**Hand-over note: tracked base for equipment builders**

I visited a builder of small drill rigs, work platforms and site carriers. He wants to stop making running gear and buy a bare rubber crawler track undercarriage: two tracks, hydraulic travel, no deck, engine or pump. He welds his own superstructure on. Together with similar customers I expect 150 a year.

What they need:

- Payload 3,500 kg travelling and 39 kN standing.
- At most 2,600 mm long and 1,800 mm wide over everything, and at most 1,050 kg, for their trailers.
- Level steel to weld to, no more than 400 mm above the ground and at least 850 mm long across the machine between the tracks.
- At least 160 mm of ground clearance over the middle 800 mm of the width.
- Mean ground pressure of 45 kPa or less with the travelling payload, as they cross lawns and soft fill.
- A 30 degree slope at full travelling payload. At least 1.8 km/h when working and 3 km/h between jobs.
- It must stand still by itself when the oil is cut.

Their machine supplies each side with 35 L/min at 220 bar, plus a 30 bar pilot signal. Their hoses end in G1/2 for the two working lines, G3/8 for the case drain (2 bar at most) and G1/4 for the signal. Hoses must not hang where brush or rubble can catch them.

The sites are mud, gravel and broken concrete. Operators cross kerbs with the load on, pivot against them, and carry stones round inside the tracks. Site crews must be able to tighten and change a track with hand tools.

We are a general machinery builder. We and our regular suppliers cover cutting, forming, welding, machining, grinding, heat treatment, plating and painting, as well as castings, forgings, mouldings, springs, rubber goods, bearings and hydraulics.

# The design

**What the ground does to it**

At the brief's limits I move 3,500 kg on 1,050 kg of undercarriage, so 4,550 × 9.81 = 44.6 kN. On 30 degrees, with track drag at 8% of the load square to the slope, each side pulls 44.6 × (0.50 + 0.07) / 2 = 12.7 kN. Balanced on a kerb on one roller a side, the machine puts 44.6 / 4 = 11.2 kN on each roller end. I take 30 kN to cover shock. For pivoting against a kerb I take 10 kN sideways at the front wheel.

**Belts and drives**

With the wheels 1,864 mm apart, two 300 mm belts give 44.6 / (2 × 1.864 × 0.3) = 40 kPa. Belts of 250 mm would give 48 kPa and miss the target. I buy belts with a 52.5 mm pitch and 94 links.

The drive is a bought piston motor with a 50:1 planetary gearbox inside the sprocket. A 25 cm³ motor at 220 bar gives 88 N m, which at 78% efficiency makes 3,400 N m at the sprocket, or 17.7 kN of pull on a 192 mm radius. The slope needs 12.7 × 0.192 = 2,440 N m. At 35 L/min the sprocket turns at 28 rpm, 2.0 km/h. That one speed is too slow between jobs. A fixed motor of 16.9 cm³ would reach the 3 km/h asked for but give only about 2,300 N m, too little for the slope. So the motor has two displacements, 25 and 14.5 cm³, and the 30 bar signal picks the smaller.

The sprocket has 23 teeth. With 22, the guide horns' tips would pass within 1 mm of the drive's 284 mm flange; now they clear it by 9 mm. Sprocket and idler are sand cast in alloy steel, milled where they fit and induction hardened where they wear.

**An H to weld onto**

Two square tubes, 150 × 150 × 8, join the side beams. The alternative is a deck plate. At 20 mm thick it would weigh about 205 kg over the same area, against 77 kg for the tubes, with a fifth of their bending section. With all 39 kN on the middle of one tube, 39 × 1.28 / 4 = 12.5 kN m on 192,000 mm³ gives 65 MPa, against 355 at yield. Each tube laps over the side beam, and a sloping cap closes its end.

A rolled tube for the side beam would have to be opened below for the rollers and at the nose for the idler, which leaves little more than two walls. I therefore weld the beam from 10 mm laser-cut S355 walls, with lobes for the bottom rollers, an ear for the top one, and cross plates between. At 150 machines a year laser cutting needs no dies.

The drive bolts to a 20 mm plate at the rear. Peak belt pull, 24.5 kN at the shock valves' 300 bar, acts 83.5 mm from this plate's middle: 2,050 N m. Beside the hose opening only about 99 mm of plate is left, which alone would see 310 MPa. Two 12 mm gussets brace it there. The drive's seats are milled after welding, so that they come square to the rollers.

**Rollers that can land on a kerb**

Five bottom rollers a side stand 319 mm apart. Simply bolting their shafts between the walls isn't enough: an M16 10.9 bolt at 91 kN grips with 91 × 0.15 = 13.7 kN, and the blow is 30 kN. So each shaft end carries a 70 mm collar that bears in an 8 mm saddle welded inside the wall. The pressure is 30,000 / (66 × 6) = 76 MPa, and the bolts hold the roller up and tie the walls to it. The C45 shaft sees 30 kN × 36.5 mm / 2,620 mm³ = 418 MPa at its hardened surface.

The bottom rollers and idlers turn on bronze bushes in oil behind floating face seals, which suit mud. The lightly loaded top rollers have ball bearings and lip seals. Forked shims take up what welding does to the distance between the walls.

**An idler that gives way**

In reverse the idler holds both runs of the belt, 2 × 17.7 = 35.4 kN. It must stand firm at that, yet yield to a stone. A rigid adjuster would leave the belt's cords to take the stone, so a coil spring preloaded to 35.5 kN sits behind the idler and gives 25 mm, ending at 43.8 kN. Its 25 mm bar sees 714 MPa in plain shear and about 988 with curvature, so it is shot peened and preset. A 20 mm bar in the same 125 mm diameter would see 1,460 MPa before curvature.

A grease cylinder in line with the spring sets the belt's tension. Its 45 mm ram stands at 35,500 / 1,590 = 22 MPa. The ram is the fixed half, so its valve stays behind one access window. The whole line lies 7.5 mm above the idler's axis; without that rise the spring would almost touch the fourth roller, and now it clears it by 8 mm.

The idler's fixed shaft is 42CrMo4. At the peak, 49 kN, it sees 24.5 kN × 39.5 mm / 6,230 mm³ = 155 MPa.

**Hoses out of reach**

Four hoses leave each motor at 45 degrees, make one bow of 140 mm radius (the larger ones allow 130) through the end plate and inner wall, and run inside the rear crossbeam to a port block on its front face. A welded guard parts them from the sprocket. The drain's G3/8 and the signal's G1/4 can't be confused.

**Building and servicing**

Saddles and guide bars go onto the walls first, then the side beams are closed, and the crossbeams join them. After painting, the bottom rollers are jacked up into their saddles before their bolts are tightened. The tensioner, with the idler bolted on, slides in through the nose. Drives, sprockets and hoses follow, then tracks and covers. To change a track, the crew lets grease out, moves the idler back 60 mm and levers the belt off. As a belt wears, the idler can go 30 mm forward of its new position.

**Against the brief**

- Payload: met by these sums, travelling straight and standing; missed in hard pivots, which overload the frame as it is; kerb blows are to be tested.
- Size: met, 2,320 mm long (2,350 mm with a worn belt taken up) and 1,594 mm wide over the gearbox screws.
- Mass: met. Tracks 254, frame 320, drives 119, sprockets 20, idlers 75, tensioners 54 and rollers 80 make 922 kg.
- Welding surface: met, 338 mm high with 980 mm between the belts. The belts stand 118 mm higher, so a deck that reaches over them needs risers.
- Clearance: met, 188 mm over the middle 890 mm. Beside the tracks the motor housings hang to 68 mm.
- Ground pressure: met, 39 kPa at the actual mass.
- Slope: torque met; the belt's grip is to be tested.
- Speed: 2.0 and 3.5 km/h before leakage, so met if that takes no more than 11%, which the drive's maker must confirm.
- Standing still: the drive has a spring-applied brake; its hold on the slope is to be tested.
- Supply, ports and sheltered hoses: met, but for the drain. That the case stays within 2 bar isn't shown: the drop through the DN6 hose and its 4 mm fittings must be worked out from the motor's leakage.
- Stones, and track work with hand tools: to be tested.

These weak spots stay open. The spring's preload covers rated reverse pull by only 0.1 kN, less than such a spring's tolerance, so it must be raised and the coil's stress recalculated. At peak pull the recoil reaches its stop; whether the slackened belt can then jump the sprocket needs a sum and a trial. In a hard pivot I estimate 370 to 400 MPa on the edge of the front top plate's slot, which will yield there once, and about 305 MPa at the crossbeam's notch. Pivoting is daily work and could crack both places, so before release the front top plate must be made thicker than its 8 mm and the crossbeams' notched ends reinforced, both sized for repeated pivots; this takes some of the 128 kg still in hand. What the plate gains comes off the front crossbeam's 22 mm lip above it, so the two have to be worked out together, from the load and number of pivots and what the cut edges and welds bear. The model still has the 8 mm plate and lacks the reinforcement. The roller shaft's core and the collar's 4 mm back have little in hand at 30 kN, so the core's strength, the depth of hardening and the back's thickness must be settled by calculation before any are made for sale. The frame's stresses need strain gauges on the first machine. Gauges can't reach inside a roller, so one must be pressed into its saddles with 30 kN at each end, then taken apart and checked for bending and cracks.

design.py (build123d, millimetres) builds the pieces and their assembly, and ends with product, the parts list, where each made piece names the folder of its shop programs. Its other words: bodies: what moves as one, the first standing still; joins: how the copies of a body hold; joints: a tree, each at 0 in the pose drawn; stops: copies that meet at the end of a range; couples: gears, screws, belts and cables; followers: pushed along until they touch; rolls: how it runs on the floor; springs: their two ends; cables: drawn only; order: each copy with the way it comes from, and how far; show: about six seconds of the product at work; along: threaded on before the wire is fixed; carries: the load of its use; yearly: how many are made in a year; spec: the ratings, loads, sizes and flows of such a product; drives: what moves each axis; tools: tool points with their payload. Part 1 of 3:

FILE: design.py
"""Rubber crawler track undercarriage, 3.5 t class: a welded H frame on two 300 mm tracks with hydraulic travel drives.

x runs from the sprockets to the idlers. Within one side, u is the distance outward from the middle of its track.
"""

from collections import namedtuple
from functools import cache
from math import acos, atan2, cos, degrees, hypot, pi, radians, sin, tan

from build123d import *


# Rubber track 300 x 52.5 x 94; heights are measured outward from the cord line
LINK_PITCH, LINKS, TEETH = 52.5, 94, 23
TRACK_W, EDGE_IN, EDGE_OUT = 300, -8, 4
INSIDE, INSIDE_W = -17, 180
LUG_TOP, LUG_INNER, LUG_OUTER = 36, 35, 124
GUTTER, GUTTER_W = 9, 34
RIBS, RIB_PITCH, RIB_GROOVE = 8, 10, 2
VALLEY_FLOOR, VALLEY_SLOPE, VALLEY_WIDTHS, VALLEY_DRAFT = 17, 5, (18, 40), 27
HORN_TIP, HORN_FOOT_Y, HORN_TIP_Y, HORN_LENGTHS = -41, (15, 42), (20, 33), (32, 23)
HORN_OVERHANG = 15  # the tips reach forward in one row and back in the other, so that the rollers always have a rail
BUTTRESS, BUTTRESS_Y = -26, 82
CHANNEL, CHANNEL_W, POCKET_W, POCKET_HOLE = -10, 32, 28, 10
POCKET_FLANK = [(19, -13), (10, 6)]
CORE_SPAN, CORE_BACK, CORE_BAR, CORE_BAR_V, CORE_SKIN = 220, 0, 18, -12, 2
CORD_Y, CORD_T = (22, 105), 2

# Layout
GAUGE = 1280
PITCH_R = LINK_PITCH * TEETH / (2 * pi)
CENTRES = (LINKS - TEETH) * LINK_PITCH / 2
AXLE_Z = PITCH_R + LUG_TOP
ROLLERS, ROLLER_FIRST, ROLLER_STEP, TOP_ROLLER_X = 5, 335, 319, 932
ROLLER_D, TOP_ROLLER_D = 90, 70
ROLLER_XS = [ROLLER_FIRST + k * ROLLER_STEP for k in range(ROLLERS)]
ROLLER_Z = LUG_TOP - HORN_TIP + ROLLER_D / 2
TOP_ROLLER_Z = AXLE_Z + PITCH_R + HORN_TIP - TOP_ROLLER_D / 2
SIDES = (-1, 1)

# Side beam
WALL_T, WALL_IN = 10, 80
WALL_OUT = WALL_IN + WALL_T
BEAM_REAR, BEAM_NOSE, BEAM_BOTTOM, BEAM_TOP, NOSE_BOTTOM = 260, 1900, 122, 308, 150
LOBE_Z, LOBE_FOOT, LOBE_ROOT = 94, 56, 124
EAR_TOP, EAR_FOOT, EAR_HEAD, EAR_CORNER = 372, 132, 52, 30
WALL_CORNER = 12
TOP_T, TOP_W, TOP_GAP = 8, 166, 140
IDLER_SLOT_X, IDLER_SLOT_W, IDLER_SLOT_ROOT, IDLER_SLOT_TAPER = 1590, 86, 36, 86
END_T, END_Z = 20, (84, 324)
HORN_WAY_Z, HORN_WAY_W, HORN_WAY_CORNER = 130, 110, 15  # room for the horns when a stone lifts the track
BULKHEAD_T, BULKHEAD_BOTTOM, BULKHEAD_SNIPE = 20, 180, 10
DIAPHRAGM_T, DIAPHRAGM_XS, DIAPHRAGM_HOLE, DIAPHRAGM_MOUTH = 20, (1395, 1515), 133, 40
GUIDE_H, GUIDE_WIDTHS, GUIDE_TAPER, SLIDE_PLAY = 12, (27, 18), (1720, 1760), 1.5
GUIDE_REAR = DIAPHRAGM_XS[1] + DIAPHRAGM_T / 2
TENONS, TENON_FIRST, TENON_SIZE, TENON_PLAY = 4, 1668, (30, 6), 0.2
CHEVRON_T, CHEVRON_X, CHEVRON_Z, CHEVRON_SIZE, CHEVRON_CUT = 8, 1728, 223, (320, 130), 35
CHEVRONS, CHEVRON_FIRST, CHEVRON_STEP, CHEVRON_ARM, CHEVRON_SLOT = 4, -62, 65, 42, 12
TENON_XS = [TENON_FIRST + k * CHEVRON_STEP for k in range(TENONS)]
ACCESS_X, ACCESS_Z, ACCESS_SIZE, ACCESS_CORNER = 1075, 219, (180, 135), 24
ACCESS_BOLTS = [(-68, -46), (68, 46)]
WINDOW_SIZE = (100, 84)
COVER_T = 3

# Crossbeams: square hollow section 150 x 150 x 8
CROSS_XS, CROSS_SIZE, CROSS_WALL, CROSS_CORNER, CROSS_TOP = (425, 1460), 150, 8, 16, 338
CROSS_CREASE, CROSS_END, CAP_END, CAP_T = -70, 55, 75, 8
NOTCH_R, DRAIN_D = 8, 10
CREASE_RELIEF = (8, 1)  # where the cutter parts the top wall; the cap's weld fills it
CROSS_Z = CROSS_TOP - CROSS_SIZE / 2
CROSS_L = GAUGE + 2 * CROSS_END
CROSS_LIP = CROSS_TOP - BEAM_TOP - TOP_T
CAP_RUN, CAP_FALL = CAP_END - CROSS_CREASE, CROSS_LIP - CAP_T

# Motor pocket
POCKET_R, POCKET_SLOPES, POCKET_U = 160, (17, 4), -182
POCKET_FRONT = BEAM_REAR - END_T
DRIVE_PLATE_T, SHROUD_T = 20, 5
DRIVE_SEAT_T, DRIVE_SEAT_D = 15, 254  # what is left under the drive's flange, where the plate is faced after welding
GUSSET_T, GUSSET_LEGS, GUSSET_WAIST, GUSSET_TOE, GUSSET_ZS = 12, (120, 150), (36, 66), 8, (HORN_WAY_Z + 6, 304)
GUARD_T, GUARD_U = 8, -12
TAB_T, TAB_W, TAB_REACH = 10, 30, 22
TAB_ALONG = (170, 192)

# Hose ways: from 45 degree hose ends at the motor, in one bow through end plate and inner wall into the rear crossbeam
HOSE_BEND, HOSE_APEX_X, HOSE_SLANT, HOSE_STEP, HOSE_DROP, HOSE_LEVELS = 140, 323, 45, 27, 80, (214, 234, 260, 282)
HOSE_NOTCH, WAY_CORNER, GROMMET_WALL, GROMMET_LIP = (74, 144), 15, 3, 3
END_WAY_AT, END_WAY, WALL_WAY_AT, WALL_WAY = (-46, 232), (54, 132), (438, 249), (50, 96)
PORT_Y, PORT_Z, PORT_BLOCK, PORT_WINDOW, PORT_WINDOW_R = 220, 252, (160, 100, 30), (112, 88), 12
PORT_BOLTS, PORT_DEPTH, PORT_DRILL = (138, 60), 15, 17.5
G12, G38, G14 = (20.955, 1.814), (16.662, 1.337), (13.157, 1.337)  # ISO 228 pipe threads G1/2, G3/8 and G1/4: diameter, pitch
PIPE_DRILL = {G12: 19, G38: 15.25, G14: 11.8}
STUD_L = {G12: 14, G38: 12, G14: 12}  # ISO 1179 stud ends
# EN 857 2SC hose, DN12 (275 bar, least bend radius 130) and DN6 (75), with BS 5200 swivel ends; drop, column and row belong to the port block
HoseSize = namedtuple("HoseSize", "thread d bore tube bend hexagon nut ferrule leg drop column row")
DN12 = HoseSize(thread=G12, d=21, bore=10, tube=15, bend=22, hexagon=27, nut=20, ferrule=(26, 34), leg=60, drop=72, column=-36, row=23)
DN6 = HoseSize(thread=G14, d=13, bore=4, tube=8, bend=13, hexagon=19, nut=16, ferrule=(17, 28), leg=45, drop=43, column=8, row=31)
ADAPTER_HEX, ADAPTER_NOSE, NUT_GAP = 10, 13, 3

# Faces of the travel drive: frame spigot 180 with 9 x M12 on 220, sprocket spigot 230 with 12 x M12 on 262
FRAME_FACE, FRAME_SPIGOT, FRAME_PCD, FRAME_BOLTS = -76, 180, 220, 9
SPROCKET_FACE, SPROCKET_SPIGOT, SPROCKET_PCD, SPROCKET_BOLTS = -8, 230, 262, 12
SPIGOT_PLAY, FLANGE_T = 0.25, 20
BOLT_FACE, PLATE_FRONT = FRAME_FACE - DRIVE_SEAT_T, FRAME_FACE + (DRIVE_PLATE_T - DRIVE_SEAT_T) / 2
DRUM_D, DRUM_REAR, DRUM_FRONT, DRUM_FLANGE_D = 226, -52, 143, 284
LID_T, LID_PCD, LID_SCREWS, LID_SEAT, LID_SPIGOT_L, LID_PLUG_R = 12, 211, 12, 198, 12, 68
LID_PLUG_ANGLES, RATING_PLATE, RATING_PLATE_AT = (70, 195), (50, 32, 1), (14, -48)
# Inside the travel drive
SPINDLE_FLANGE_D, SPINDLE_REAR, SPINDLE_FRONT, MOTOR_D = 246, -123, 34, 150
MAIN_BEARING, MAIN_BEARING_US, MAIN_BALLS = (140, 175, 18), (-40, 2), 28  # angular contact 71828
MAIN_SEAL, MAIN_SEAL_U = (154, 184), -54
MODULE, PRESSURE_ANGLE, BACKLASH = 2, 25, 0.1
RING_TEETH, INPUT_SUN, OUTPUT_SUN, PLANETS = 90, 12, 18, 3
INPUT_PLANET, OUTPUT_PLANET = (RING_TEETH - INPUT_SUN) // 2, (RING_TEETH - OUTPUT_SUN) // 2
INPUT_ORBIT, OUTPUT_ORBIT = MODULE * (INPUT_SUN + INPUT_PLANET) / 2, MODULE * (OUTPUT_SUN + OUTPUT_PLANET) / 2
RATIO = (1 + RING_TEETH / INPUT_SUN) * (1 + RING_TEETH / OUTPUT_SUN) - 1
INPUT_PLANET_TURNS = (1 + RING_TEETH / OUTPUT_SUN) * RING_TEETH / INPUT_PLANET
OUTPUT_GEARS, CARRIER_U, INPUT_GEARS = (34.5, 76), (81, 93), (93.5, 118)
POST_D, NEEDLE_D, RETAINER_T = 30, 38, 3
SHAFT_D, MOTOR_BEARING, MOTOR_BEARING_US = 20, (42, 12), (-135, -12)
BLOCK_D, BLOCK_U, MOTOR_ROOM_D = 80, (-118, -56), 92
PISTONS, PISTON_D, PISTON_L, PISTON_PCD, PISTON_CROWN = 9, 14, 54, 56, 14  # 25 cm3 a turn
SWASH_ANGLE, SWASH_HIGH, SWASH_U, SWASH_BACK, SWASH_D = 18, 10.7, -34, -12, 80
SWASH_BALL, SWASH_PIVOT, SPEED_PISTON, SPEED_PISTON_X = 12, (-16, 27), (18, 14), 33
BRAKE_U, BRAKE_DISC_T, BRAKE_D, BRAKE_PISTON_D = -96, 2.5, 110, 122
VALVE_REAR, VALVE_SIZE, VALVE_PORT_U, SPOOL_X, SPOOL_D, VALVE_SCREWS = -176, (110, 140), -154, 16, 14, (60, 120)
SPOOL_L, SPOOL_GROOVE, SPOOL_CAP_L, GALLERY_Y, GALLERY_AT = 80, 13, 10, 10, (-8, 27)
SPEED_SPOOL, SPEED_SPOOL_X, SHOCK_VALVE, CASE_WAY_R = (8, 14), 34, (14, 36), 68
# Case drain, A, B and speed pilot: the place on the valve block, with room for a spanner, the hose, and the host's thread in the port block
LINES = [(-59, DN6, G38), (-23, DN12, G12), (23, DN12, G12), (59, DN6, G14)]

# Sprocket
TOOTH_W, WEB_W, RIM_R = 24, 16, 153
TOOTH_TIP_R, TOOTH_SEAT_R, TOOTH_FLANK = 196, 10.5, 27
ROOT_R = PITCH_R + CORE_BAR_V - CORE_BAR / 2 - 0.1

# Sealed bush bearings of the bottom rollers and the idlers; depths are measured in from the collar's outer face
JOURNAL_PLAY, PRESS, SLIP = 0.12, 0.06, 0.06  # pressing a bush in takes 0.05 of the play
OIL_GROOVE = (3, 0.8)
BUSH_L, BUSH_FLANGE_T, END_PLAY, COLLAR_BACK = 28, 3, 0.3, 4
SEAL_HALF, SEAL_GAP, SEAL_SQUEEZE, SEAL_LEAD = 12, 2, 1, 2  # floating seals 43 x 60 x 24 and 58 x 75 x 24 for straight seats
SEAL_PLANE = COLLAR_BACK + SEAL_HALF
SEAL_FLOOR = SEAL_PLANE + SEAL_HALF
HUB_FACE = SEAL_PLANE + SEAL_GAP / 2
# Diameters, the depth of the bush's flange, and the chamfer by which the collar clears the shaft's shoulder. The idler's bushes reach out under its seals
Hub = namedtuple("Hub", "journal collar_bore bush flange seal_bore seal_seat collar depth chamfer")
ROLLER_HUB = Hub(journal=30, collar_bore=28, bush=36, flange=41, seal_bore=43, seal_seat=60, collar=70, depth=SEAL_FLOOR, chamfer=0.5)
IDLER_HUB = Hub(journal=40, collar_bore=35, bush=46, flange=56, seal_bore=58, seal_seat=75, collar=85, depth=HUB_FACE, chamfer=1.2)
ROLLER_COLLAR_L, IDLER_COLLAR_L = (hub.depth - BUSH_FLANGE_T - END_PLAY for hub in (ROLLER_HUB, IDLER_HUB))
OIL_THREAD, OIL_TAP, LEAD_IN = (8, 1), 12, 1  # DIN 906 M8 x 1

# Rollers; they go in with play, and a forked shim at each end, 0.5, 1 or 1.5 thick to suit the welded walls, slides over the started bolt
SHIM, SHIM_GRIP = (17, 50, 1), 27
ROLLER_FACE = WALL_IN - SHIM[2]
SADDLE_T, SADDLE_R, SADDLE_PLAY, SADDLE_FLARE = 8, 47, 0.1, 20
ROLLER_FLANGE_D, TREAD_W, FLANGE_GAP, WAIST_D, WAIST_W = 116, 76, 92, 72, 28
ROLLER_FILLET, WAIST_SLOPE, ROLLER_TAP, TOP_ROLLER_TAP = 3, 3, (16, 32), (12, 24)
TOP_ROLLER_W, TOP_BEARING, TOP_BEARING_U, TOP_BORE, TOP_SHOULDER = 140, (20, 42, 12), 48, 36, 25  # ball bearing 6004
TOP_SEAT = TOP_BEARING[1] - 0.02  # N7, as the outer rings turn under load
LIP_SEAL_W, LIP_SEAL_U, SLEEVE_BORE, SLEEVE_PROUD = 7, 62, 20.1, 0.5
SLEEVE_L = ROLLER_FACE - TOP_BEARING_U - TOP_BEARING[2]

# Idler and its slide
IDLER_R, IDLER_RIM_W = PITCH_R + CORE_BAR_V - CORE_BAR / 2 - 0.3, 28
IDLER_TREAD_R, IDLER_W, IDLER_RIM_IN = PITCH_R + HORN_TIP, 72, 130
IDLER_HUB_D, IDLER_WEB, IDLER_CONE, IDLER_RIM_CHAMFER, IDLER_PLUG_DEPTH = 96, 16, 28, 2, 48
IDLER_HOLES, IDLER_HOLE_D, IDLER_HOLE_R = 6, 7, 108  # the web is screwed to the mill's table through them
BLOCK_T, BLOCK_H, BLOCK_NOSE, BLOCK_BORE, BLOCK_TAP, PIN_D, PIN_L = 20, 75, 35, 32, (10, 24), 8, 70
SLIDE_RISE = 7.5  # slide and tensioner lie above the idler's axis, so that the spring clears the roller under it
SLIDE_Z = AXLE_Z + SLIDE_RISE
GUIDE_Z = BLOCK_H / 2 + SLIDE_PLAY + GUIDE_H / 2
BLOCK_MID = WALL_IN - SLIDE_PLAY - BLOCK_T / 2
IDLER_FACE = BLOCK_MID - BLOCK_T / 2
IDLER_SHAFT_L = 2 * BLOCK_MID + BLOCK_T - 1
IDLER_HUB_W = 2 * (IDLER_FACE - HUB_FACE)
IDLER_PLUG_R = (IDLER_HUB_D / 2 + IDLER_WEB / 2 + IDLER_CONE + IDLER_HUB.bush / 2) / 2
IDLER_PLUG = (IDLER_PLUG_R, IDLER_PLUG_R - IDLER_HUB.bush / 2)  # at 45 degrees the oil way meets the bore between the bushes

# Tensioner
ANCHOR_X, ADJUST, TAKE_UP, RECOIL = 1030, 60, 30, 25  # from a new track: back to fit it, forward as it wears
BULKHEAD_XS = (CROSS_XS[0] + CROSS_SIZE / 2 + BULKHEAD_T / 2, ANCHOR_X - BULKHEAD_T / 2)
RAM_D, RAM_L, RAM_PLAY, RAM_WAY, RAM_LEAD = 45, 245, 0.05, 16, (2, 6)
RAM_SPIGOT, RAM_SPIGOT_L, RAM_SPIGOT_FLAT, CUT_PLAY = 25, 18, 9, 0.5
VALVE_Z, VALVE_SEAT, VALVE_FLAT, VALVE_THREAD, VALVE_STUD = 55, 19, 28, (16, 1.5), 16
VALVE_TAP, VALVE_DRILL, RAM_WAY_L = VALVE_STUD + 3, VALVE_STUD + 8, RAM_L - VALVE_Z - 2
BARREL_X, BARREL_D, BARREL_NOSE_D, BARREL_L, BARREL_SHOULDER, BARREL_TAP = 1165, 76, 70, 228, 12, 40
BARREL_BORE, BARREL_MOUTH = 45.2, 50
BARREL_DEPTH = ANCHOR_X + RAM_L + ADJUST - BARREL_X
# Grooves in the barrel's mouth for wiper 45 x 53, guide ring 45 x 48 and rod seal 45 x 55: diameter, from, to
WIPER_GROOVE, GUIDE_GROOVE, SEAL_GROOVE = (53, 2, 6), (48, 10, 20), (55, 25, 34)
GUIDE_SLIT = 3
BLEED_D, BLEED_Z = 2, BARREL_X + SEAL_GROOVE[2] + TAKE_UP - ANCHOR_X
SEAT_T, YOKE_T, YOKE_X, YOKE_BOLTS = 15, 20, 1598, 50
# Hot-coiled 60Si2CrA, shot peened and preset, 332 N/mm: the preload of 35.5 kN holds twice the track's rated pull, as in reverse
SPRING_D, SPRING_WIRE, SPRING_COILS, SPRING_SET = 125, 25, 12, 107
SPRING_X = BARREL_X + BARREL_SHOULDER + SEAT_T
SPRING_L = YOKE_X - SPRING_X
ROD_X, ROD_AF, ROD_THREAD, ROD_STUD, ROD_END = BARREL_X + BARREL_L, 36, 24, 34, YOKE_X + 62
ROD_RELIEF, ROD_CHAMFER = (19.5, 6), 2
ROD_BODY = YOKE_X - RECOIL - ROD_X
ROD_THREAD_END = ROD_BODY + RECOIL + YOKE_T - 2
BLOCK_REAR = YOKE_X + YOKE_T - CENTRES

# Standard parts. Hexagons: across flats, height. Washers: bore, outside, thickness. Socket heads: diameter, key.
HEX_HEAD = {8: (13, 5.3), 12: (18, 7.5), 16: (24, 10)}
WASHER = {8: (8.4, 16, 1.6), 12: (13, 24, 2.5), 16: (17, 30, 3), 24: (25, 44, 4)}
SPRING_WASHER = {8: (8.1, 14.8, 2), 16: (16.2, 27.4, 3.5)}
SOCKET_HEAD = {8: (13, 6), 10: (16, 8)}
COARSE = {8: 1.25, 10: 1.5, 12: 1.75, 16: 2, 24: 3}
TAP_DRILL = {8: 6.8, 10: 8.5, 12: 10.2, 16: 14, 24: 21}
CLEARANCE = {8: 9, 10: 11, 12: 13.5, 16: 17.5, 24: 26}
NUT_AF, NUT_H, LOCK_NUT_H = 36, 21.5, 12

UP = (Align.CENTER, Align.CENTER, Align.MIN)
DOWN = (Align.CENTER, Align.CENTER, Align.MAX)


def polar(radius, angle):
    return radius * cos(radians(angle)), radius * sin(radians(angle))


def mirrored(points):
    """A half section (r, z), followed back by its image in z = 0."""
    return points + [(r, -z) for r, z in reversed(points)]


def symmetric(points):
    """Half an outline, followed back by its image in the second axis."""
    return points + [(-a, b) for a, b in reversed(points)]


def section(points, plane=Plane.XZ):
    with BuildSketch(plane) as outline:
        Polygon(*points, align=None)
    return outline.sketch


def rims(part, diameter, *heights):
    """The round edges of that diameter at those heights."""
    return [e for e in part.edges().filter_by(GeomType.CIRCLE) if abs(2 * e.radius - diameter) < 1e-3 and any(abs(e.arc_center.Z - z) < 1e-3 for z in heights)]


def ring(bore, outside, height):
    with BuildPart() as part:
        Cylinder(outside / 2, height, align=UP)
        Hole(bore / 2)
    return part.part


def tapped_hole(size, depth, drilled=None, fine=None):
    """What a metric thread takes from a face at z = 0; unless told, the drill goes two pitches further. fine is a fine pitch."""
    with BuildPart() as hole:
        Cylinder(size / 2, depth, align=DOWN)
        Cylinder((size - fine if fine else TAP_DRILL[size]) / 2, drilled or depth + 2 * COARSE[size], align=DOWN)
    return hole.part


# ---------------------------------------------------------------- rubber track

def link_place(link):
    """The frame on the cord line at that link, z outward; link 0 lies on top of the sprocket."""
    run, turn = link * LINK_PITCH, pi * PITCH_R
    if run <= CENTRES:
        x, angle = run, 0
    elif run <= CENTRES + turn:
        x, angle = CENTRES, degrees((run - CENTRES) / PITCH_R)
    elif run <= 2 * CENTRES + turn:
        x, angle = 2 * CENTRES + turn - run, 180
    else:
        x, angle = 0, degrees((run - 2 * CENTRES) / PITCH_R)
    return Pos(x, 0, 0) * Rot(0, angle, 0) * Pos(0, 0, PITCH_R)


def endless(points):
    """A section (y, height) swept round sprocket and idler."""
    with BuildPart() as band:
        with BuildLine(Plane.XZ) as cord_line:
            Line((0, PITCH_R), (CENTRES, PITCH_R))
            ThreePointArc((CENTRES, PITCH_R), (CENTRES + PITCH_R, 0), (CENTRES, -PITCH_R))
            Line((CENTRES, -PITCH_R), (0, -PITCH_R))
            ThreePointArc((0, -PITCH_R), (-PITCH_R, 0), (0, PITCH_R))
        sweep(section(points, Plane.YZ.shift_origin((0, 0, PITCH_R))), cord_line.line)
    return band.part


def horn_pair(outside, tip, skin):
    """The two guide horns of one link, less a skin of rubber, which their inner flanks lack; outside is their outline from the foot to the outer flank."""
    foot, back = outside[0][1], CORE_SKIN - skin
    with BuildPart() as horns:
        across = [(HORN_FOOT_Y[0] + back, foot), *outside, (HORN_FOOT_Y[1] - skin, BUTTRESS + skin), (HORN_TIP_Y[1] - skin, tip), (HORN_TIP_Y[0] + back, tip), (HORN_FOOT_Y[0] + back, BUTTRESS)]
        extrude(section(across, Plane.YZ), LINK_PITCH, both=True)
        root, top = (length / 2 - skin for length in HORN_LENGTHS)
        along = [(root, foot), (root, BUTTRESS), (top + HORN_OVERHANG, HORN_TIP + 6), (top + HORN_OVERHANG, tip), (-top, tip), (-root, foot)]
        extrude(section(along), TRACK_W / 2, both=True, mode=Mode.INTERSECT)
        add(Rot(0, 0, 180) * horns.part)
    return horns.part


def track_core():
    """Forged core: a bare driving bar between two horns whose bare tips are the rollers' rails, and a wing to each side."""
    with BuildPart() as core:
        add(horn_pair([(CORE_SPAN / 2, CORE_BACK), (CORE_SPAN / 2, CORE_BACK - 6), (HORN_FOOT_Y[1] + 8, INSIDE + CORE_SKIN)], HORN_TIP, CORE_SKIN))
        with Locations((0, 0, CORE_BAR_V)):
            Cylinder(CORE_BAR / 2, sum(HORN_TIP_Y), rotation=(90, 0, 0))
    return core.part


@cache
def make_core_chain():
    """The track's steel: a core at each link, on two spirals of cord that are drawn as flat bands"""
    core = track_core()
    with BuildPart() as chain:
        for way in SIDES:
            add(endless([(way * y, v * CORD_T / 2) for y, v in zip((*CORD_Y, *CORD_Y[::-1]), (-1, -1, 1, 1))]))
        add([link_place(k) * core for k in range(LINKS)], clean=False)
    return chain.part


def make_track():
    """The vulcanised belt: two ribbed rows parted into staggered lugs, guide horns, and a pocket for each sprocket tooth."""
    grooves = []
    for k in range(RIBS):
        y = (LUG_INNER + LUG_OUTER) / 2 + ((RIBS - 1) / 2 - k) * RIB_PITCH
        grooves += [(y + RIB_GROOVE * 0.75, LUG_TOP), (y, LUG_TOP - RIB_GROOVE), (y - RIB_GROOVE * 0.75, LUG_TOP)]
    edge = [(CHANNEL_W / 2, CHANNEL), (CHANNEL_W / 2, INSIDE), (INSIDE_W / 2, INSIDE), (TRACK_W / 2, EDGE_IN), (TRACK_W / 2, EDGE_OUT), (TRACK_W / 2 - 4, EDGE_OUT + 3)]
    across = symmetric([*edge, (LUG_OUTER, LUG_TOP), *grooves, (LUG_INNER, LUG_TOP), (GUTTER_W / 2, GUTTER)])
    with BuildPart() as valley:
        floor = Plane(Pos(0, GUTTER_W / 2, VALLEY_FLOOR) * Rot(-VALLEY_SLOPE, 0, 0))
        plan = symmetric([(VALLEY_WIDTHS[0] / 2, 0), (VALLEY_WIDTHS[1] / 2, TRACK_W / 2)])
        extrude(section(plan, floor), LUG_TOP, dir=floor.z_dir, taper=-VALLEY_DRAFT)
    with BuildPart() as pocket:
        extrude(section(symmetric(POCKET_FLANK)), POCKET_W / 2, both=True)
        Cylinder(POCKET_HOLE / 2, GUTTER + 1, align=UP)
    horns = horn_pair([(BUTTRESS_Y, INSIDE + 2)], HORN_TIP + CORE_SKIN, 0)
    with BuildPart() as track:
        add(endless(across))
        add([link_place(k) * horns for k in range(LINKS)], clean=False)
        valleys = [link_place(k) * Rot(0, 0, 0 if k % 2 else 180) * valley.part for k in range(LINKS)]
        pockets = [link_place(k + 0.5) * pocket.part for k in range(LINKS)]
        add([*valleys, *pockets, make_core_chain()], clean=False, mode=Mode.SUBTRACT)
    return track.part


# ---------------------------------------------------------------- welded frame

def wall_outline():
    """A wall of the side beam, with a lobe at each bottom roller, an ear for the top roller, and slots for the guide bars' tenons."""
    lobes = []
    for x in ROLLER_XS:
        lobes += [(x - LOBE_ROOT / 2, BEAM_BOTTOM), (x - LOBE_FOOT / 2, LOBE_Z), (x + LOBE_FOOT / 2, LOBE_Z), (x + LOBE_ROOT / 2, BEAM_BOTTOM)]
    ear = [(TOP_ROLLER_X + dx, z) for dx, z in symmetric([(EAR_FOOT / 2, BEAM_TOP), (EAR_HEAD / 2, EAR_TOP)])]
    with BuildSketch() as wall:
        Polygon((BEAM_REAR, LOBE_Z), *lobes[2:], (BEAM_NOSE, NOSE_BOTTOM), (BEAM_NOSE, BEAM_TOP), *ear, (BEAM_REAR, BEAM_TOP), align=None)
        fillet([v for v in wall.vertices() if v.X > BEAM_REAR + 1 and v.Y < BEAM_TOP - 1], WALL_CORNER)
        fillet(wall.vertices().group_by(Axis.Y)[-1], EAR_CORNER)
        with Locations(*[(x, ROLLER_Z) for x in ROLLER_XS]):
            Circle(CLEARANCE[16] / 2, mode=Mode.SUBTRACT)
        with Locations((TOP_ROLLER_X, TOP_ROLLER_Z)):
            Circle(CLEARANCE[12] / 2, mode=Mode.SUBTRACT)
        with Locations(*[(x, SLIDE_Z + way * GUIDE_Z) for x in TENON_XS for way in SIDES]):
            Rectangle(TENON_SIZE[0] + 2 * TENON_PLAY, GUIDE_H + 2 * TENON_PLAY, mode=Mode.SUBTRACT)  # under the chevron plate
    return wall.sketch


def make_outer_wall():
    with BuildPart() as wall:
        extrude(wall_outline(), WALL_T / 2, both=True)
        with BuildSketch():
            with Locations((ANCHOR_X + VALVE_Z, ACCESS_Z)):
                RectangleRounded(*WINDOW_SIZE, ACCESS_CORNER)  # window for the grease valve
        extrude(amount=WALL_T, both=True, mode=Mode.SUBTRACT)
        with Locations(*[(ACCESS_X + dx, ACCESS_Z + dz) for dx, dz in ACCESS_BOLTS]):
            Hole(8 / 2)
    return wall.part


def make_inner_wall():
    with BuildPart() as wall:
        extrude(wall_outline(), WALL_T / 2, both=True)
        with BuildSketch():
            with Locations(WALL_WAY_AT):
                RectangleRounded(*WALL_WAY, WAY_CORNER)  # hose way into the crossbeam
        extrude(amount=WALL_T, both=True, mode=Mode.SUBTRACT)
    return wall.part


def make_roller_saddle():
    """An arch inside the wall, about a bottom roller's axis: the collar bears in its crown, and its flared mouth leads the roller in"""
    seat = ROLLER_HUB.collar / 2 + SADDLE_PLAY
    with BuildPart() as saddle:
        with BuildSketch():
            Circle(SADDLE_R)
            Rectangle(2 * SADDLE_R, SADDLE_R, align=(Align.CENTER, Align.MAX), mode=Mode.SUBTRACT)
            with Locations((0, -SADDLE_PLAY)):
                Circle(seat, mode=Mode.SUBTRACT)
                Polygon(*symmetric([(seat / cos(radians(SADDLE_FLARE)), 0), polar(seat, SADDLE_FLARE)]), align=None, mode=Mode.SUBTRACT)
        extrude(amount=SADDLE_T / 2, both=True)
    return saddle.part


def make_rear_top_plate():
    with BuildPart() as plate:
        with BuildSketch():
            Rectangle(TOP_ROLLER_X - TOP_GAP / 2 - BEAM_REAR, TOP_W, align=(Align.MIN, Align.CENTER))
        extrude(amount=TOP_T)
    return plate.part


def make_front_top_plate():
    """Forked round the idler, with prongs that widen toward their root; its origin is at the nose."""
    root = IDLER_SLOT_X - BEAM_NOSE
    with BuildPart() as plate:
        with BuildSketch() as outline:
            Rectangle(BEAM_NOSE - TOP_ROLLER_X - TOP_GAP / 2, TOP_W, align=(Align.MAX, Align.CENTER))
            Polygon(*mirrored([(0, IDLER_SLOT_W / 2), (root + IDLER_SLOT_TAPER, IDLER_SLOT_W / 2), (root, IDLER_SLOT_ROOT / 2)]), align=None, mode=Mode.SUBTRACT)
            fillet([v for v in outline.vertices() if root - 1 < v.X < -1], IDLER_SLOT_ROOT / 2)
        extrude(amount=TOP_T)
    return plate.part


def make_end_plate():
    """Closes the beam and the motor pocket, and arches over the track's horns; drawn in u and z."""
    with BuildPart() as plate:
        with BuildSketch():
            with Locations((POCKET_U, END_Z[0])):
                Rectangle(WALL_OUT + 4 - POCKET_U, END_Z[1] - END_Z[0], align=Align.MIN)
            with Locations(END_WAY_AT):
                RectangleRounded(*END_WAY, WAY_CORNER, mode=Mode.SUBTRACT)  # hose way
            with Locations((0, END_Z[0])):
                RectangleRounded(HORN_WAY_W, 2 * (HORN_WAY_Z - END_Z[0]), HORN_WAY_CORNER, mode=Mode.SUBTRACT)
        extrude(amount=END_T / 2, both=True)
    return plate.part


def beam_inside(bottom):
    """The room between the walls from the top plate down to bottom, about the tensioner's axis."""
    with BuildSketch() as outline:
        with Locations((0, bottom - SLIDE_Z)):
            Rectangle(2 * WALL_IN, BEAM_TOP - bottom, align=(Align.CENTER, Align.MIN))
        chamfer(outline.vertices().group_by(Axis.Y)[-1], BULKHEAD_SNIPE)
    return outline.sketch


def make_bulkhead():
    """Its D hole seats and clocks the ram"""
    with BuildPart() as plate:
        extrude(beam_inside(BULKHEAD_BOTTOM), BULKHEAD_T / 2, both=True)
        with BuildSketch():
            Circle(RAM_SPIGOT / 2 + CUT_PLAY)
            with Locations((RAM_SPIGOT_FLAT + CUT_PLAY, 0)):
                Rectangle(RAM_SPIGOT, RAM_SPIGOT, align=(Align.MIN, Align.CENTER), mode=Mode.SUBTRACT)
        extrude(amount=BULKHEAD_T, both=True, mode=Mode.SUBTRACT)
    return plate.part


def make_diaphragm():
    """Carries a wall of the front crossbeam on across the side beam, and ties its walls together round the spring; the top plate bridges its mouth"""
    with BuildPart() as plate:
        extrude(beam_inside(HORN_WAY_Z), DIAPHRAGM_T / 2, both=True)
        Hole(DIAPHRAGM_HOLE / 2)
        Box(DIAPHRAGM_MOUTH, DIAPHRAGM_HOLE, DIAPHRAGM_T, align=(Align.CENTER, Align.MIN, Align.CENTER), mode=Mode.SUBTRACT)
    return plate.part


def make_guide_bar():
    """A rib from the diaphragm to the nose, on which the slide block runs. Its tenons are plug welded in the wall, whose face is y = 0"""
    wide, narrow = GUIDE_WIDTHS
    with BuildPart() as bar:
        with BuildSketch():
            Polygon((GUIDE_REAR, 0), (BEAM_NOSE, 0), (BEAM_NOSE, narrow), (GUIDE_TAPER[1], narrow), (GUIDE_TAPER[0], wide), (GUIDE_REAR, wide), align=None)
            with Locations(*[(x, 0) for x in TENON_XS]):
                Rectangle(*TENON_SIZE, align=(Align.CENTER, Align.MAX))
        extrude(amount=GUIDE_H / 2, both=True)
    return bar.part


def make_chevron_plate():
    """Doubler on the beam's nose."""
    with BuildPart() as plate:
        with BuildSketch() as outline:
            Rectangle(*CHEVRON_SIZE)
            front = outline.vertices().group_by(Axis.X)[-1]
            chamfer(outline.vertices().group_by(Axis.X)[0], CHEVRON_CUT)
            fillet(front, WALL_CORNER)
            for k in range(CHEVRONS):
                tip = CHEVRON_FIRST + k * CHEVRON_STEP
                for way in SIDES:
                    SlotCenterPoint((tip - CHEVRON_ARM / 2, way * CHEVRON_ARM / 2), (tip, 0), CHEVRON_SLOT, mode=Mode.SUBTRACT)
        extrude(amount=CHEVRON_T / 2, both=True)
    return plate.part


def pocket_flanks(radius, front):
    """For the pocket's top and bottom: where the flank leaves the circle, and where it reaches x = front."""
    flanks = []
    for way, slope in zip((1, -1), POCKET_SLOPES):
        x, y = polar(radius, 90 - slope)
        flanks.append(((x, way * y), (front, way * (y - (front - x) * tan(radians(slope))))))
    return flanks


def pocket_outline(radius, front):
    (top, top_end), (bottom, bottom_end) = pocket_flanks(radius, front)
    with BuildSketch() as outline:
        with BuildLine():
            ThreePointArc(top, (-radius, 0), bottom)
            Polyline(bottom, bottom_end, top_end, top)
        make_face()
    return outline.sketch


def tab_places():
    """Each cover tab's screw, its x axis pointing away from the shroud."""
    r = POCKET_R - SHROUD_T - TAB_REACH
    top, bottom = POCKET_SLOPES
    return [Pos(-r, 0), Rot(0, 0, -top) * Pos(TAB_ALONG[0], r) * Rot(0, 0, -90), Rot(0, 0, bottom) * Pos(TAB_ALONG[1], -r) * Rot(0, 0, 90)]


def make_drive_plate():
    """The drive's flange and its bolts bear on two sunk faces, which are cut with the bore after welding"""
    with BuildPart() as plate:
        with BuildSketch():
            add(pocket_outline(POCKET_R + SHROUD_T / 2, POCKET_FRONT))
            with Locations((POCKET_FRONT, 0)):
                RectangleRounded(2 * HOSE_NOTCH[0], HOSE_NOTCH[1], WAY_CORNER, mode=Mode.SUBTRACT)  # hose way
        extrude(amount=DRIVE_PLATE_T / 2, both=True)
        with Locations(*both_ends(Pos(), DRIVE_SEAT_T / 2)):
            Cylinder(DRIVE_SEAT_D / 2, DRIVE_PLATE_T, align=UP, mode=Mode.SUBTRACT)
        Hole(FRAME_SPIGOT / 2)
        with PolarLocations(FRAME_PCD / 2, FRAME_BOLTS):
            Hole(CLEARANCE[12] / 2)
        chamfer(rims(plate, FRAME_SPIGOT, -DRIVE_SEAT_T / 2, DRIVE_SEAT_T / 2), LEAD_IN)
    return plate.part


def make_gusset():
    """Braces the drive plate on the end plate, above and below the hoses; their corner is the origin"""
    along, out = GUSSET_LEGS
    with BuildPart() as gusset:
        extrude(section([(0, 0), (0, out), (-GUSSET_TOE, out), (-GUSSET_WAIST[0], GUSSET_WAIST[1]), (-along, GUSSET_TOE), (-along, 0)], Plane.XY), GUSSET_T / 2, both=True)
    return gusset.part


GUARD_SPAN = (HOSE_NOTCH[0] + 2, GUARD_U - PLATE_FRONT)


def make_hose_guard():
    """Stands slantwise between the gussets, and shuts the hoses off from the sprocket"""
    with BuildPart() as guard:
        Box(hypot(*GUARD_SPAN), GUSSET_ZS[1] - GUSSET_ZS[0] - GUSSET_T, GUARD_T, align=(Align.MIN, Align.CENTER, Align.MIN))
    return guard.part


SHROUD_W = PLATE_FRONT - DRIVE_PLATE_T - POCKET_U


def shroud_legs():
    """Lengths of the shroud's straight legs, top and bottom, up to the end plate."""
    return [(end[0] - start[0]) / cos(radians(slope)) for (start, end), slope in zip(pocket_flanks(POCKET_R, POCKET_FRONT), POCKET_SLOPES)]


def make_shroud():
    """A strip rolled round the motor."""
    with BuildPart() as shroud:
        with BuildSketch():
            Circle(POCKET_R)
            Circle(POCKET_R - SHROUD_T, mode=Mode.SUBTRACT)
            Polygon((0, 0), polar(2 * POCKET_R, POCKET_SLOPES[1] - 90), (2 * POCKET_R, 0), polar(2 * POCKET_R, 90 - POCKET_SLOPES[0]), align=None, mode=Mode.SUBTRACT)
            for way, slope, leg in zip((1, -1), POCKET_SLOPES, shroud_legs()):
                with Locations(Rot(0, 0, -way * slope) * Pos(leg / 2, way * (POCKET_R - SHROUD_T / 2))):
                    Rectangle(leg, SHROUD_T)
        extrude(amount=SHROUD_W / 2, both=True)
    return shroud.part


def make_cover_tab():
    """Its back is curved to the shroud"""
    inside = POCKET_R - SHROUD_T
    with BuildPart() as tab:
        with BuildSketch():
            Circle(TAB_W / 2)
            Rectangle(2 * TAB_REACH, TAB_W, align=(Align.MAX, Align.CENTER))
            with Locations((inside - TAB_REACH, 0)):
                Circle(inside, mode=Mode.INTERSECT)
        extrude(amount=TAB_T / 2, both=True)
        Hole(8 / 2)
    return tab.part


def make_motor_cover():
    with BuildPart() as cover:
        with BuildSketch() as outline:
            add(pocket_outline(POCKET_R, BEAM_REAR))
            fillet(outline.vertices().group_by(Axis.X)[-1], COVER_T)
        extrude(amount=COVER_T / 2, both=True)
        with Locations(*tab_places()):
            Hole(CLEARANCE[8] / 2 + 0.5)
    return cover.part


def make_access_plate():
    with BuildPart() as plate:
        with BuildSketch():
            RectangleRounded(*ACCESS_SIZE, ACCESS_CORNER)
        extrude(amount=COVER_T / 2, both=True)
        with Locations(*ACCESS_BOLTS):
            Hole(CLEARANCE[8] / 2)
    return plate.part


def make_front_crossbeam():
    """Along y; each end is notched so that a lip lies across the side beam, and slopes down under its cap."""
    with BuildPart() as beam:
        with BuildSketch(Plane.XZ):
            RectangleRounded(CROSS_SIZE, CROSS_SIZE, CROSS_CORNER)
            RectangleRounded(CROSS_SIZE - 2 * CROSS_WALL, CROSS_SIZE - 2 * CROSS_WALL, CROSS_CORNER - CROSS_WALL, mode=Mode.SUBTRACT)
        extrude(amount=CROSS_L / 2, both=True)
        with BuildSketch(Plane.YZ) as notch:
            with Locations((GAUGE / 2 - WALL_OUT, CROSS_SIZE / 2 - CROSS_LIP)):
                Rectangle(2 * WALL_OUT, CROSS_SIZE, align=(Align.MIN, Align.MAX))
            fillet(notch.vertices().group_by(Axis.X)[0].sort_by(Axis.Y)[-1], NOTCH_R)
            with Locations((GAUGE / 2 + CROSS_CREASE, CROSS_SIZE / 2 - CAP_T)):
                Polygon((0, 0), (CAP_RUN, -CAP_FALL), (CAP_RUN, CROSS_LIP), (0, CROSS_LIP), align=None)
                Rectangle(*CREASE_RELIEF, align=(Align.MIN, Align.MAX))
            mirror(about=Plane.YZ)
        extrude(amount=CROSS_SIZE, both=True, mode=Mode.SUBTRACT)
    return beam.part


def make_rear_crossbeam():
    """As the front one, with a window for each port block in its front face, and a drain underneath"""
    with BuildPart() as beam:
        add(make_front_crossbeam())
        with BuildSketch(Plane.YZ.offset(CROSS_SIZE / 2)):
            with Locations(*[(side * PORT_Y, PORT_Z - CROSS_Z) for side in SIDES]):
                RectangleRounded(*PORT_WINDOW, PORT_WINDOW_R)
                with GridLocations(*PORT_BOLTS, 2, 2):
                    Circle(8 / 2)
        extrude(amount=-2 * CROSS_WALL, mode=Mode.SUBTRACT)
        Cylinder(DRAIN_D / 2, CROSS_SIZE, align=DOWN, mode=Mode.SUBTRACT)
    return beam.part


def make_crossbeam_cap():
    """The sloping top of a crossbeam's end, which runs down onto the top plate; its origin is under the crease."""
    with BuildPart() as cap:
        Box(CROSS_SIZE - CROSS_WALL, round(hypot(CAP_RUN, CAP_FALL)), CAP_T, align=(Align.CENTER, Align.MIN, Align.MIN))
    return cap.part


def block_ports():
    """Place, hose and host's thread of each line in the port block."""
    return [(size.column, size.row if y < 0 else -size.row, size, host) for y, size, host in LINES]


def make_port_block():
    """Where the host plugs in: G1/2 for A and B; G3/8 for the drain and G1/4 for the pilot, so that these can't be mixed up"""
    with BuildPart() as block:
        Box(*PORT_BLOCK, align=UP)
        for x, y, size, host in block_ports():
            with Locations((x, y, PORT_BLOCK[2])):
                Hole(size.thread[0] / 2)
                Hole(host[0] / 2, PORT_DEPTH)
                Hole(PIPE_DRILL[host] / 2, PORT_DRILL)
        with GridLocations(*PORT_BOLTS, 2, 2):
            Hole(CLEARANCE[8] / 2)
    return block.part


# ---------------------------------------------------------------- wheels

def sprocket_outline():
    """A round seat for each core, between straight flanks; one seat lies on +y."""
    step, centre = 360 / TEETH, Vector(ROOT_R + TOOTH_SEAT_R, 0)
    leave = centre + Vector(polar(TOOTH_SEAT_R, 90 + TOOTH_FLANK))
    way = Vector(polar(1, TOOTH_FLANK))
    tip = leave + way * (((leave.dot(way)) ** 2 + TOOTH_TIP_R ** 2 - leave.length ** 2) ** 0.5 - leave.dot(way))
    back = lambda point: Vector(point.X, -point.Y)
    with BuildSketch() as outline:
        with BuildLine():
            for k in range(TEETH):
                at = lambda point, more=0: Vector(point).rotate(Axis.Z, 90 + k * step + more)
                Line(at(back(tip)), at(back(leave)))
                ThreePointArc(at(back(leave)), at((ROOT_R, 0)), at(leave))
                Line(at(leave), at(tip))
                ThreePointArc(at(tip), at((TOOTH_TIP_R, 0), step / 2), at(back(tip), step))
        make_face()
    return outline.sketch


def make_sprocket():
    step = (TOOTH_W - WEB_W) / 2
    with BuildPart() as sprocket:
        extrude(sprocket_outline(), TOOTH_W / 2, both=True)
        for way in SIDES:
            recess = [(0, way * WEB_W / 2), (RIM_R - step, way * WEB_W / 2), (RIM_R, way * TOOTH_W / 2), (0, way * TOOTH_W / 2)]
            revolve(section(recess), Axis.Z, mode=Mode.SUBTRACT)
        Hole(SPROCKET_SPIGOT / 2)
        with PolarLocations(SPROCKET_PCD / 2, SPROCKET_BOLTS):
            Hole(CLEARANCE[12] / 2)
        chamfer(rims(sprocket, SPROCKET_SPIGOT, -WEB_W / 2, WEB_W / 2), LEAD_IN)
    return sprocket.part


def hub_bore(hub, face):
    """Half section of a hub's inside, for collars that end at face: a bush seat and a seal seat, each with a lead-in."""
    bush, seat, end, floor, mouth = hub.bush / 2, hub.seal_seat / 2, face - hub.depth, face - SEAL_FLOOR, face - HUB_FACE
    neck = [(hub.flange / 2, end), (hub.flange / 2, floor)] if end > floor else []
    return [(bush, end - LEAD_IN / 2), (bush + LEAD_IN / 2, end), *neck, (seat, floor), (seat, mouth - SEAL_LEAD), (seat + SEAL_LEAD, mouth)]


def idler_web():
    """Half section of the idler's cast side, from the hub's face to the rim's."""
    hub, web = IDLER_HUB_D / 2, IDLER_WEB / 2
    return [(hub - 1, IDLER_HUB_W / 2), (hub, web + IDLER_CONE), (hub + IDLER_CONE, web), (IDLER_RIM_IN - 10, web), (IDLER_RIM_IN, web + 8), (IDLER_RIM_IN + 4, IDLER_W / 2)]


IDLER_PLUG_PLACE = Pos(IDLER_PLUG[0], 0, IDLER_PLUG[1]) * Rot(0, 45, 0)


def make_idler():
    """The middle rim runs between the horns, the shoulders under them."""
    rim = [(IDLER_TREAD_R, IDLER_W / 2), (IDLER_TREAD_R, IDLER_RIM_W / 2), (IDLER_R - IDLER_RIM_CHAMFER, IDLER_RIM_W / 2), (IDLER_R, IDLER_RIM_W / 2 - IDLER_RIM_CHAMFER)]
    with BuildPart() as idler:
        revolve(section(mirrored(hub_bore(IDLER_HUB, IDLER_FACE) + idler_web() + rim)), Axis.Z)
        fillet(rims(idler, 2 * IDLER_TREAD_R, -IDLER_RIM_W / 2, IDLER_RIM_W / 2), IDLER_RIM_CHAMFER)
        with PolarLocations(IDLER_HOLE_R, IDLER_HOLES):
            Hole(IDLER_HOLE_D / 2)
        with Locations(IDLER_PLUG_PLACE):
            add(tapped_hole(OIL_THREAD[0], OIL_TAP, IDLER_PLUG_DEPTH, OIL_THREAD[1]), mode=Mode.SUBTRACT)  # oil filler
            Cylinder(OIL_THREAD[0] / 2, 2, mode=Mode.SUBTRACT)
    return idler.part


def make_roller_shell():
    """Two treads run on the horns' tips, between two flanges"""
    end = ROLLER_FACE - HUB_FACE
    spool = [(ROLLER_FLANGE_D / 2, end), (ROLLER_FLANGE_D / 2, FLANGE_GAP / 2), (ROLLER_D / 2, TREAD_W / 2), (ROLLER_D / 2, WAIST_W / 2 + WAIST_SLOPE), (WAIST_D / 2, WAIST_W / 2)]
    with BuildPart() as shell:
        revolve(section(mirrored(hub_bore(ROLLER_HUB, ROLLER_FACE) + spool)), Axis.Z)
        fillet(rims(shell, ROLLER_FLANGE_D, -end, -FLANGE_GAP / 2, FLANGE_GAP / 2, end) + rims(shell, ROLLER_D, -TREAD_W / 2, TREAD_W / 2), ROLLER_FILLET)
        with Locations(Rot(-90, 0, 0) * Pos(0, 0, WAIST_D / 2)):
            add(tapped_hole(OIL_THREAD[0], OIL_TAP, WAIST_D / 2, OIL_THREAD[1]), mode=Mode.SUBTRACT)  # oil filler
    return shell.part


def flanged_bush(hub):
    """Bronze; a groove leads the oil to thrust face and seal. The flange stands on z = 0"""
    with BuildPart() as bush:
        Cylinder(hub.flange / 2, BUSH_FLANGE_T, align=UP)
        Cylinder((hub.bush + PRESS) / 2, BUSH_L, align=DOWN)
        Hole(hub.journal / 2)
        chamfer(rims(bush, hub.bush + PRESS, -BUSH_L) + rims(bush, hub.journal, -BUSH_L, BUSH_FLANGE_T), LEAD_IN / 2)
        Box(hub.journal / 2 + OIL_GROOVE[1], OIL_GROOVE[0], 3 * BUSH_L, align=(Align.MIN, Align.CENTER, Align.CENTER), mode=Mode.SUBTRACT)
    return bush.part


def make_bush():
    return flanged_bush(ROLLER_HUB)


def make_idler_bush():
    return flanged_bush(IDLER_HUB)

def seal_collar(hub, length):
    """Carries the standing half of the seal; its nose takes the bush's thrust. The outer face is z = 0"""
    lip, bore, nose, seat = SEAL_GAP / 2 - SEAL_PLANE, hub.collar_bore / 2, hub.flange / 2, hub.seal_seat / 2
    outline = [(bore, 0), (hub.collar / 2, 0), (hub.collar / 2, lip), (seat, lip), (seat, -COLLAR_BACK), (nose, -COLLAR_BACK), (nose, -length), (bore, -length)]
    with BuildPart() as collar:
        revolve(section(outline), Axis.Z)
        chamfer(rims(collar, hub.collar, 0) + rims(collar, hub.flange, -length), LEAD_IN)
        chamfer(rims(collar, hub.collar_bore, -length), hub.chamfer)
        chamfer(rims(collar, hub.seal_seat, lip), SEAL_LEAD)
    return collar.part


def make_collar():
    return seal_collar(ROLLER_HUB, ROLLER_COLLAR_L)


def make_idler_collar():
    return seal_collar(IDLER_HUB, IDLER_COLLAR_L)


def make_roller_shaft():
    with BuildPart() as shaft:
        Cylinder((ROLLER_HUB.collar_bore + PRESS) / 2, 2 * ROLLER_FACE)
        Cylinder((ROLLER_HUB.journal - JOURNAL_PLAY) / 2, 2 * (ROLLER_FACE - ROLLER_COLLAR_L))
        chamfer(rims(shaft, ROLLER_HUB.collar_bore + PRESS, -ROLLER_FACE, ROLLER_FACE), LEAD_IN)
        with Locations(Pos(0, 0, ROLLER_FACE), Pos(0, 0, -ROLLER_FACE) * Rot(180, 0, 0)):
            add(tapped_hole(*ROLLER_TAP), mode=Mode.SUBTRACT)
    return shaft.part


def make_idler_shaft():
    seat, shoulder = IDLER_HUB.collar_bore + PRESS, IDLER_FACE - IDLER_COLLAR_L
    with BuildPart() as shaft:
        Cylinder((BLOCK_BORE - SLIP) / 2, IDLER_SHAFT_L)
        Cylinder(seat / 2, 2 * IDLER_FACE)
        Cylinder((IDLER_HUB.journal - JOURNAL_PLAY) / 2, 2 * shoulder)
        fillet(rims(shaft, seat, -shoulder, shoulder), IDLER_HUB.chamfer)
        chamfer(rims(shaft, BLOCK_BORE - SLIP, -IDLER_SHAFT_L / 2, IDLER_SHAFT_L / 2), LEAD_IN)
        chamfer(rims(shaft, seat, -IDLER_FACE, IDLER_FACE), LEAD_IN / 2)
        with Locations(*[Pos(0, 0, way * BLOCK_MID) * Rot(90, 0, 0) for way in SIDES]):
            Hole(PIN_D / 2)
    return shaft.part


def make_top_roller_shell():
    with BuildPart() as shell:
        Cylinder(TOP_ROLLER_D / 2, TOP_ROLLER_W)
        Hole(TOP_BORE / 2)
        with Locations(Pos(0, 0, TOP_BEARING_U), Pos(0, 0, -TOP_BEARING_U) * Rot(180, 0, 0)):
            Cylinder(TOP_SEAT / 2, TOP_ROLLER_W, align=UP, mode=Mode.SUBTRACT)  # seat of bearing 6004 and lip seal
        ends = (-TOP_ROLLER_W / 2, TOP_ROLLER_W / 2)
        chamfer(rims(shell, TOP_ROLLER_D, *ends), 2)
        chamfer(rims(shell, TOP_SEAT, *ends), LEAD_IN)
    return shell.part


def make_top_roller_shaft():
    """It ends just inside the seal sleeves, so that the bolts clamp the bearings"""
    end = ROLLER_FACE - SLEEVE_PROUD
    with BuildPart() as shaft:
        Cylinder(TOP_BEARING[0] / 2, 2 * end)
        Cylinder(TOP_SHOULDER / 2, 2 * TOP_BEARING_U)
        chamfer(rims(shaft, TOP_BEARING[0], -end, end), LEAD_IN / 2)
        with Locations(Pos(0, 0, end), Pos(0, 0, -end) * Rot(180, 0, 0)):
            add(tapped_hole(*TOP_ROLLER_TAP), mode=Mode.SUBTRACT)
    return shaft.part


def make_seal_sleeve():
    """Spaces the top roller's bearing from the wall; the lip seal runs on it"""
    with BuildPart() as sleeve:
        add(ring(SLEEVE_BORE, TOP_SHOULDER, SLEEVE_L))
        chamfer(rims(sleeve, TOP_SHOULDER, 0), LEAD_IN / 2)
    return sleeve.part


def make_roller_shim():
    """A fork that opens toward +y; pliers grip the corners of its back"""
    with BuildPart() as shim:
        with BuildSketch():
            Circle(SHIM[1] / 2)
            with Locations((0, -SHIM_GRIP)):
                RectangleRounded(ROLLER_HUB.collar, SHIM_GRIP, 3, align=(Align.CENTER, Align.MIN))
            SlotCenterPoint((0, SHIM[1] / 2), (0, 0), SHIM[0], mode=Mode.SUBTRACT)
        extrude(amount=SHIM[2])
    return shim.part


# ---------------------------------------------------------------- tensioner

def make_slide_block():
    """Its origin lies over the idler's axis, y upward"""
    with BuildPart() as block:
        with Locations((BLOCK_REAR, 0, 0)):
            Box(BLOCK_NOSE - BLOCK_REAR, BLOCK_H, BLOCK_T, align=(Align.MIN, Align.CENTER, Align.CENTER))
        with Locations((0, -SLIDE_RISE)):
            Hole(BLOCK_BORE / 2)
        chamfer(rims(block, BLOCK_BORE, -BLOCK_T / 2, BLOCK_T / 2), LEAD_IN / 2)
        with Locations(Rot(90, 0, 0)):
            Hole(PIN_D / 2)
        with Locations(*[Pos(BLOCK_REAR, way * YOKE_BOLTS / 2, 0) * Rot(0, -90, 0) for way in SIDES]):
            add(tapped_hole(*BLOCK_TAP), mode=Mode.SUBTRACT)
    return block.part


def make_yoke():
    """Front seat of the spring, bolted across the two slide blocks; lower than they are, it leads them in between the guide bars"""
    with BuildPart() as yoke:
        with BuildSketch():
            RectangleRounded(2 * BLOCK_MID + BLOCK_T, BLOCK_H - 2, 4)
            Circle(SPRING_D / 2)
        extrude(amount=YOKE_T)
        Hole(CLEARANCE[24] / 2)
        with GridLocations(2 * BLOCK_MID, YOKE_BOLTS, 2, 2):
            Hole(CLEARANCE[10] / 2)
    return yoke.part


def make_spring_seat():
    """The spring clamps it on the barrel's shoulder"""
    return ring(BARREL_NOSE_D + 2 * CUT_PLAY, SPRING_D, SEAT_T)


def make_recoil_spring():
    return ring(SPRING_D - 2 * SPRING_WIRE, SPRING_D, SPRING_L)


def make_ram():
    """The chromed plunger of the grease cylinder; grease enters by the valve and leaves through its face.
    Past the take-up, the bleed hole crosses the seal and lets the grease out, which ends the stroke"""
    r = (RAM_D - RAM_PLAY) / 2
    with BuildPart() as ram:
        revolve(section([(0, 0), (r, 0), (r, RAM_L - RAM_LEAD[1]), (r - RAM_LEAD[0], RAM_L), (0, RAM_L)]), Axis.Z)
        Cylinder(RAM_SPIGOT / 2, RAM_SPIGOT_L, align=DOWN)
        chamfer(rims(ram, RAM_SPIGOT, -RAM_SPIGOT_L), LEAD_IN)
        with Locations((0, 0, RAM_L)):
            Hole(RAM_WAY / 2, RAM_WAY_L)
        with Locations((0, RAM_SPIGOT_FLAT, 0)):
            Box(RAM_D, RAM_D, RAM_SPIGOT_L, align=(Align.CENTER, Align.MIN, Align.MAX), mode=Mode.SUBTRACT)
        with Locations(Pos(0, VALVE_SEAT, VALVE_Z) * Rot(-90, 0, 0)):
            Box(RAM_D, VALVE_FLAT, RAM_D, align=UP, mode=Mode.SUBTRACT)
            add(tapped_hole(VALVE_THREAD[0], VALVE_TAP, VALVE_DRILL, VALVE_THREAD[1]), mode=Mode.SUBTRACT)
        with Locations(Pos(0, 0, BLEED_Z) * Rot(-90, 0, 0)):
            Cylinder(BLEED_D / 2, RAM_D, align=UP, mode=Mode.SUBTRACT)
    return ram.part


def make_barrel():
    """The moving half of the grease cylinder. Its mouth holds wiper, guide ring and seal, so that the whole bore lies in grease; its nose guides the spring"""
    with BuildPart() as barrel:
        Cylinder(BARREL_D / 2, BARREL_SHOULDER, align=UP)
        Cylinder(BARREL_NOSE_D / 2, BARREL_L, align=UP)
        chamfer(rims(barrel, BARREL_D, 0) + rims(barrel, BARREL_NOSE_D, BARREL_L), LEAD_IN)
        for diameter, start, end in ((BARREL_BORE, 0, BARREL_DEPTH), (BARREL_MOUTH, 0, WIPER_GROOVE[1]), WIPER_GROOVE, GUIDE_GROOVE, SEAL_GROOVE):
            with Locations((0, 0, start)):
                Cylinder(diameter / 2, end - start, align=UP, mode=Mode.SUBTRACT)
        with Locations((0, 0, BARREL_L)):
            add(tapped_hole(ROD_THREAD, BARREL_TAP), mode=Mode.SUBTRACT)
    return barrel.part


def make_tie_rod():
    """Turned from hexagon bar; the front shoulder ends the recoil"""
    with BuildPart() as rod:
        with BuildSketch():
            RegularPolygon(ROD_AF / 2, 6, major_radius=False)
        extrude(amount=ROD_BODY)
        with Locations((0, 0, -ROD_STUD)):
            Cylinder(ROD_THREAD / 2, ROD_STUD + ROD_END - ROD_X, align=UP)
        chamfer(rims(rod, ROD_THREAD, -ROD_STUD, ROD_END - ROD_X), ROD_CHAMFER)
        with Locations((0, 0, -ROD_RELIEF[1])):
            add(ring(ROD_RELIEF[0], ROD_AF, ROD_RELIEF[1]), mode=Mode.SUBTRACT)
    return rod.part


# ---------------------------------------------------------------- travel drive, a bought unit; z is u

def gear_outline(teeth, turn=0, room=False):
    """Involute teeth, one on +x before the turn; room gives the inside of a ring gear."""
    pitch = MODULE * teeth / 2
    base = pitch * cos(radians(PRESSURE_ANGLE))
    root, tip = (pitch - 0.85 * MODULE, pitch + 1.2 * MODULE) if room else (pitch - 1.2 * MODULE, pitch + 0.95 * MODULE)
    involute = lambda r: tan(acos(min(base / r, 1))) - acos(min(base / r, 1))
    half = lambda r: degrees((pi * MODULE / 2 + (BACKLASH if room else -BACKLASH)) / (2 * pitch) + involute(pitch) - involute(r))
    with BuildSketch() as outline:
        with BuildLine():
            for k in range(teeth):
                middle = turn + k * 360 / teeth
                rising, falling = ([polar(r, middle + way * half(r)) for r in (root, pitch, tip)] for way in SIDES)
                ThreePointArc(*rising)
                Line(rising[-1], falling[-1])
                ThreePointArc(*falling)
                Line(falling[0], polar(root, middle + 360 / teeth - half(root)))
        make_face()
    return outline.sketch


def oil_way(diameter, *corners):
    """Drillings from corner to corner; their plugged outer ends are left out"""
    with BuildPart() as way:
        for start, end in zip(corners, corners[1:]):
            along = Vector(end) - Vector(start)
            with Locations(Plane((Vector(start) + Vector(end)) / 2, z_dir=along)):
                Cylinder(diameter / 2, along.length + diameter / 2)
    return way.part
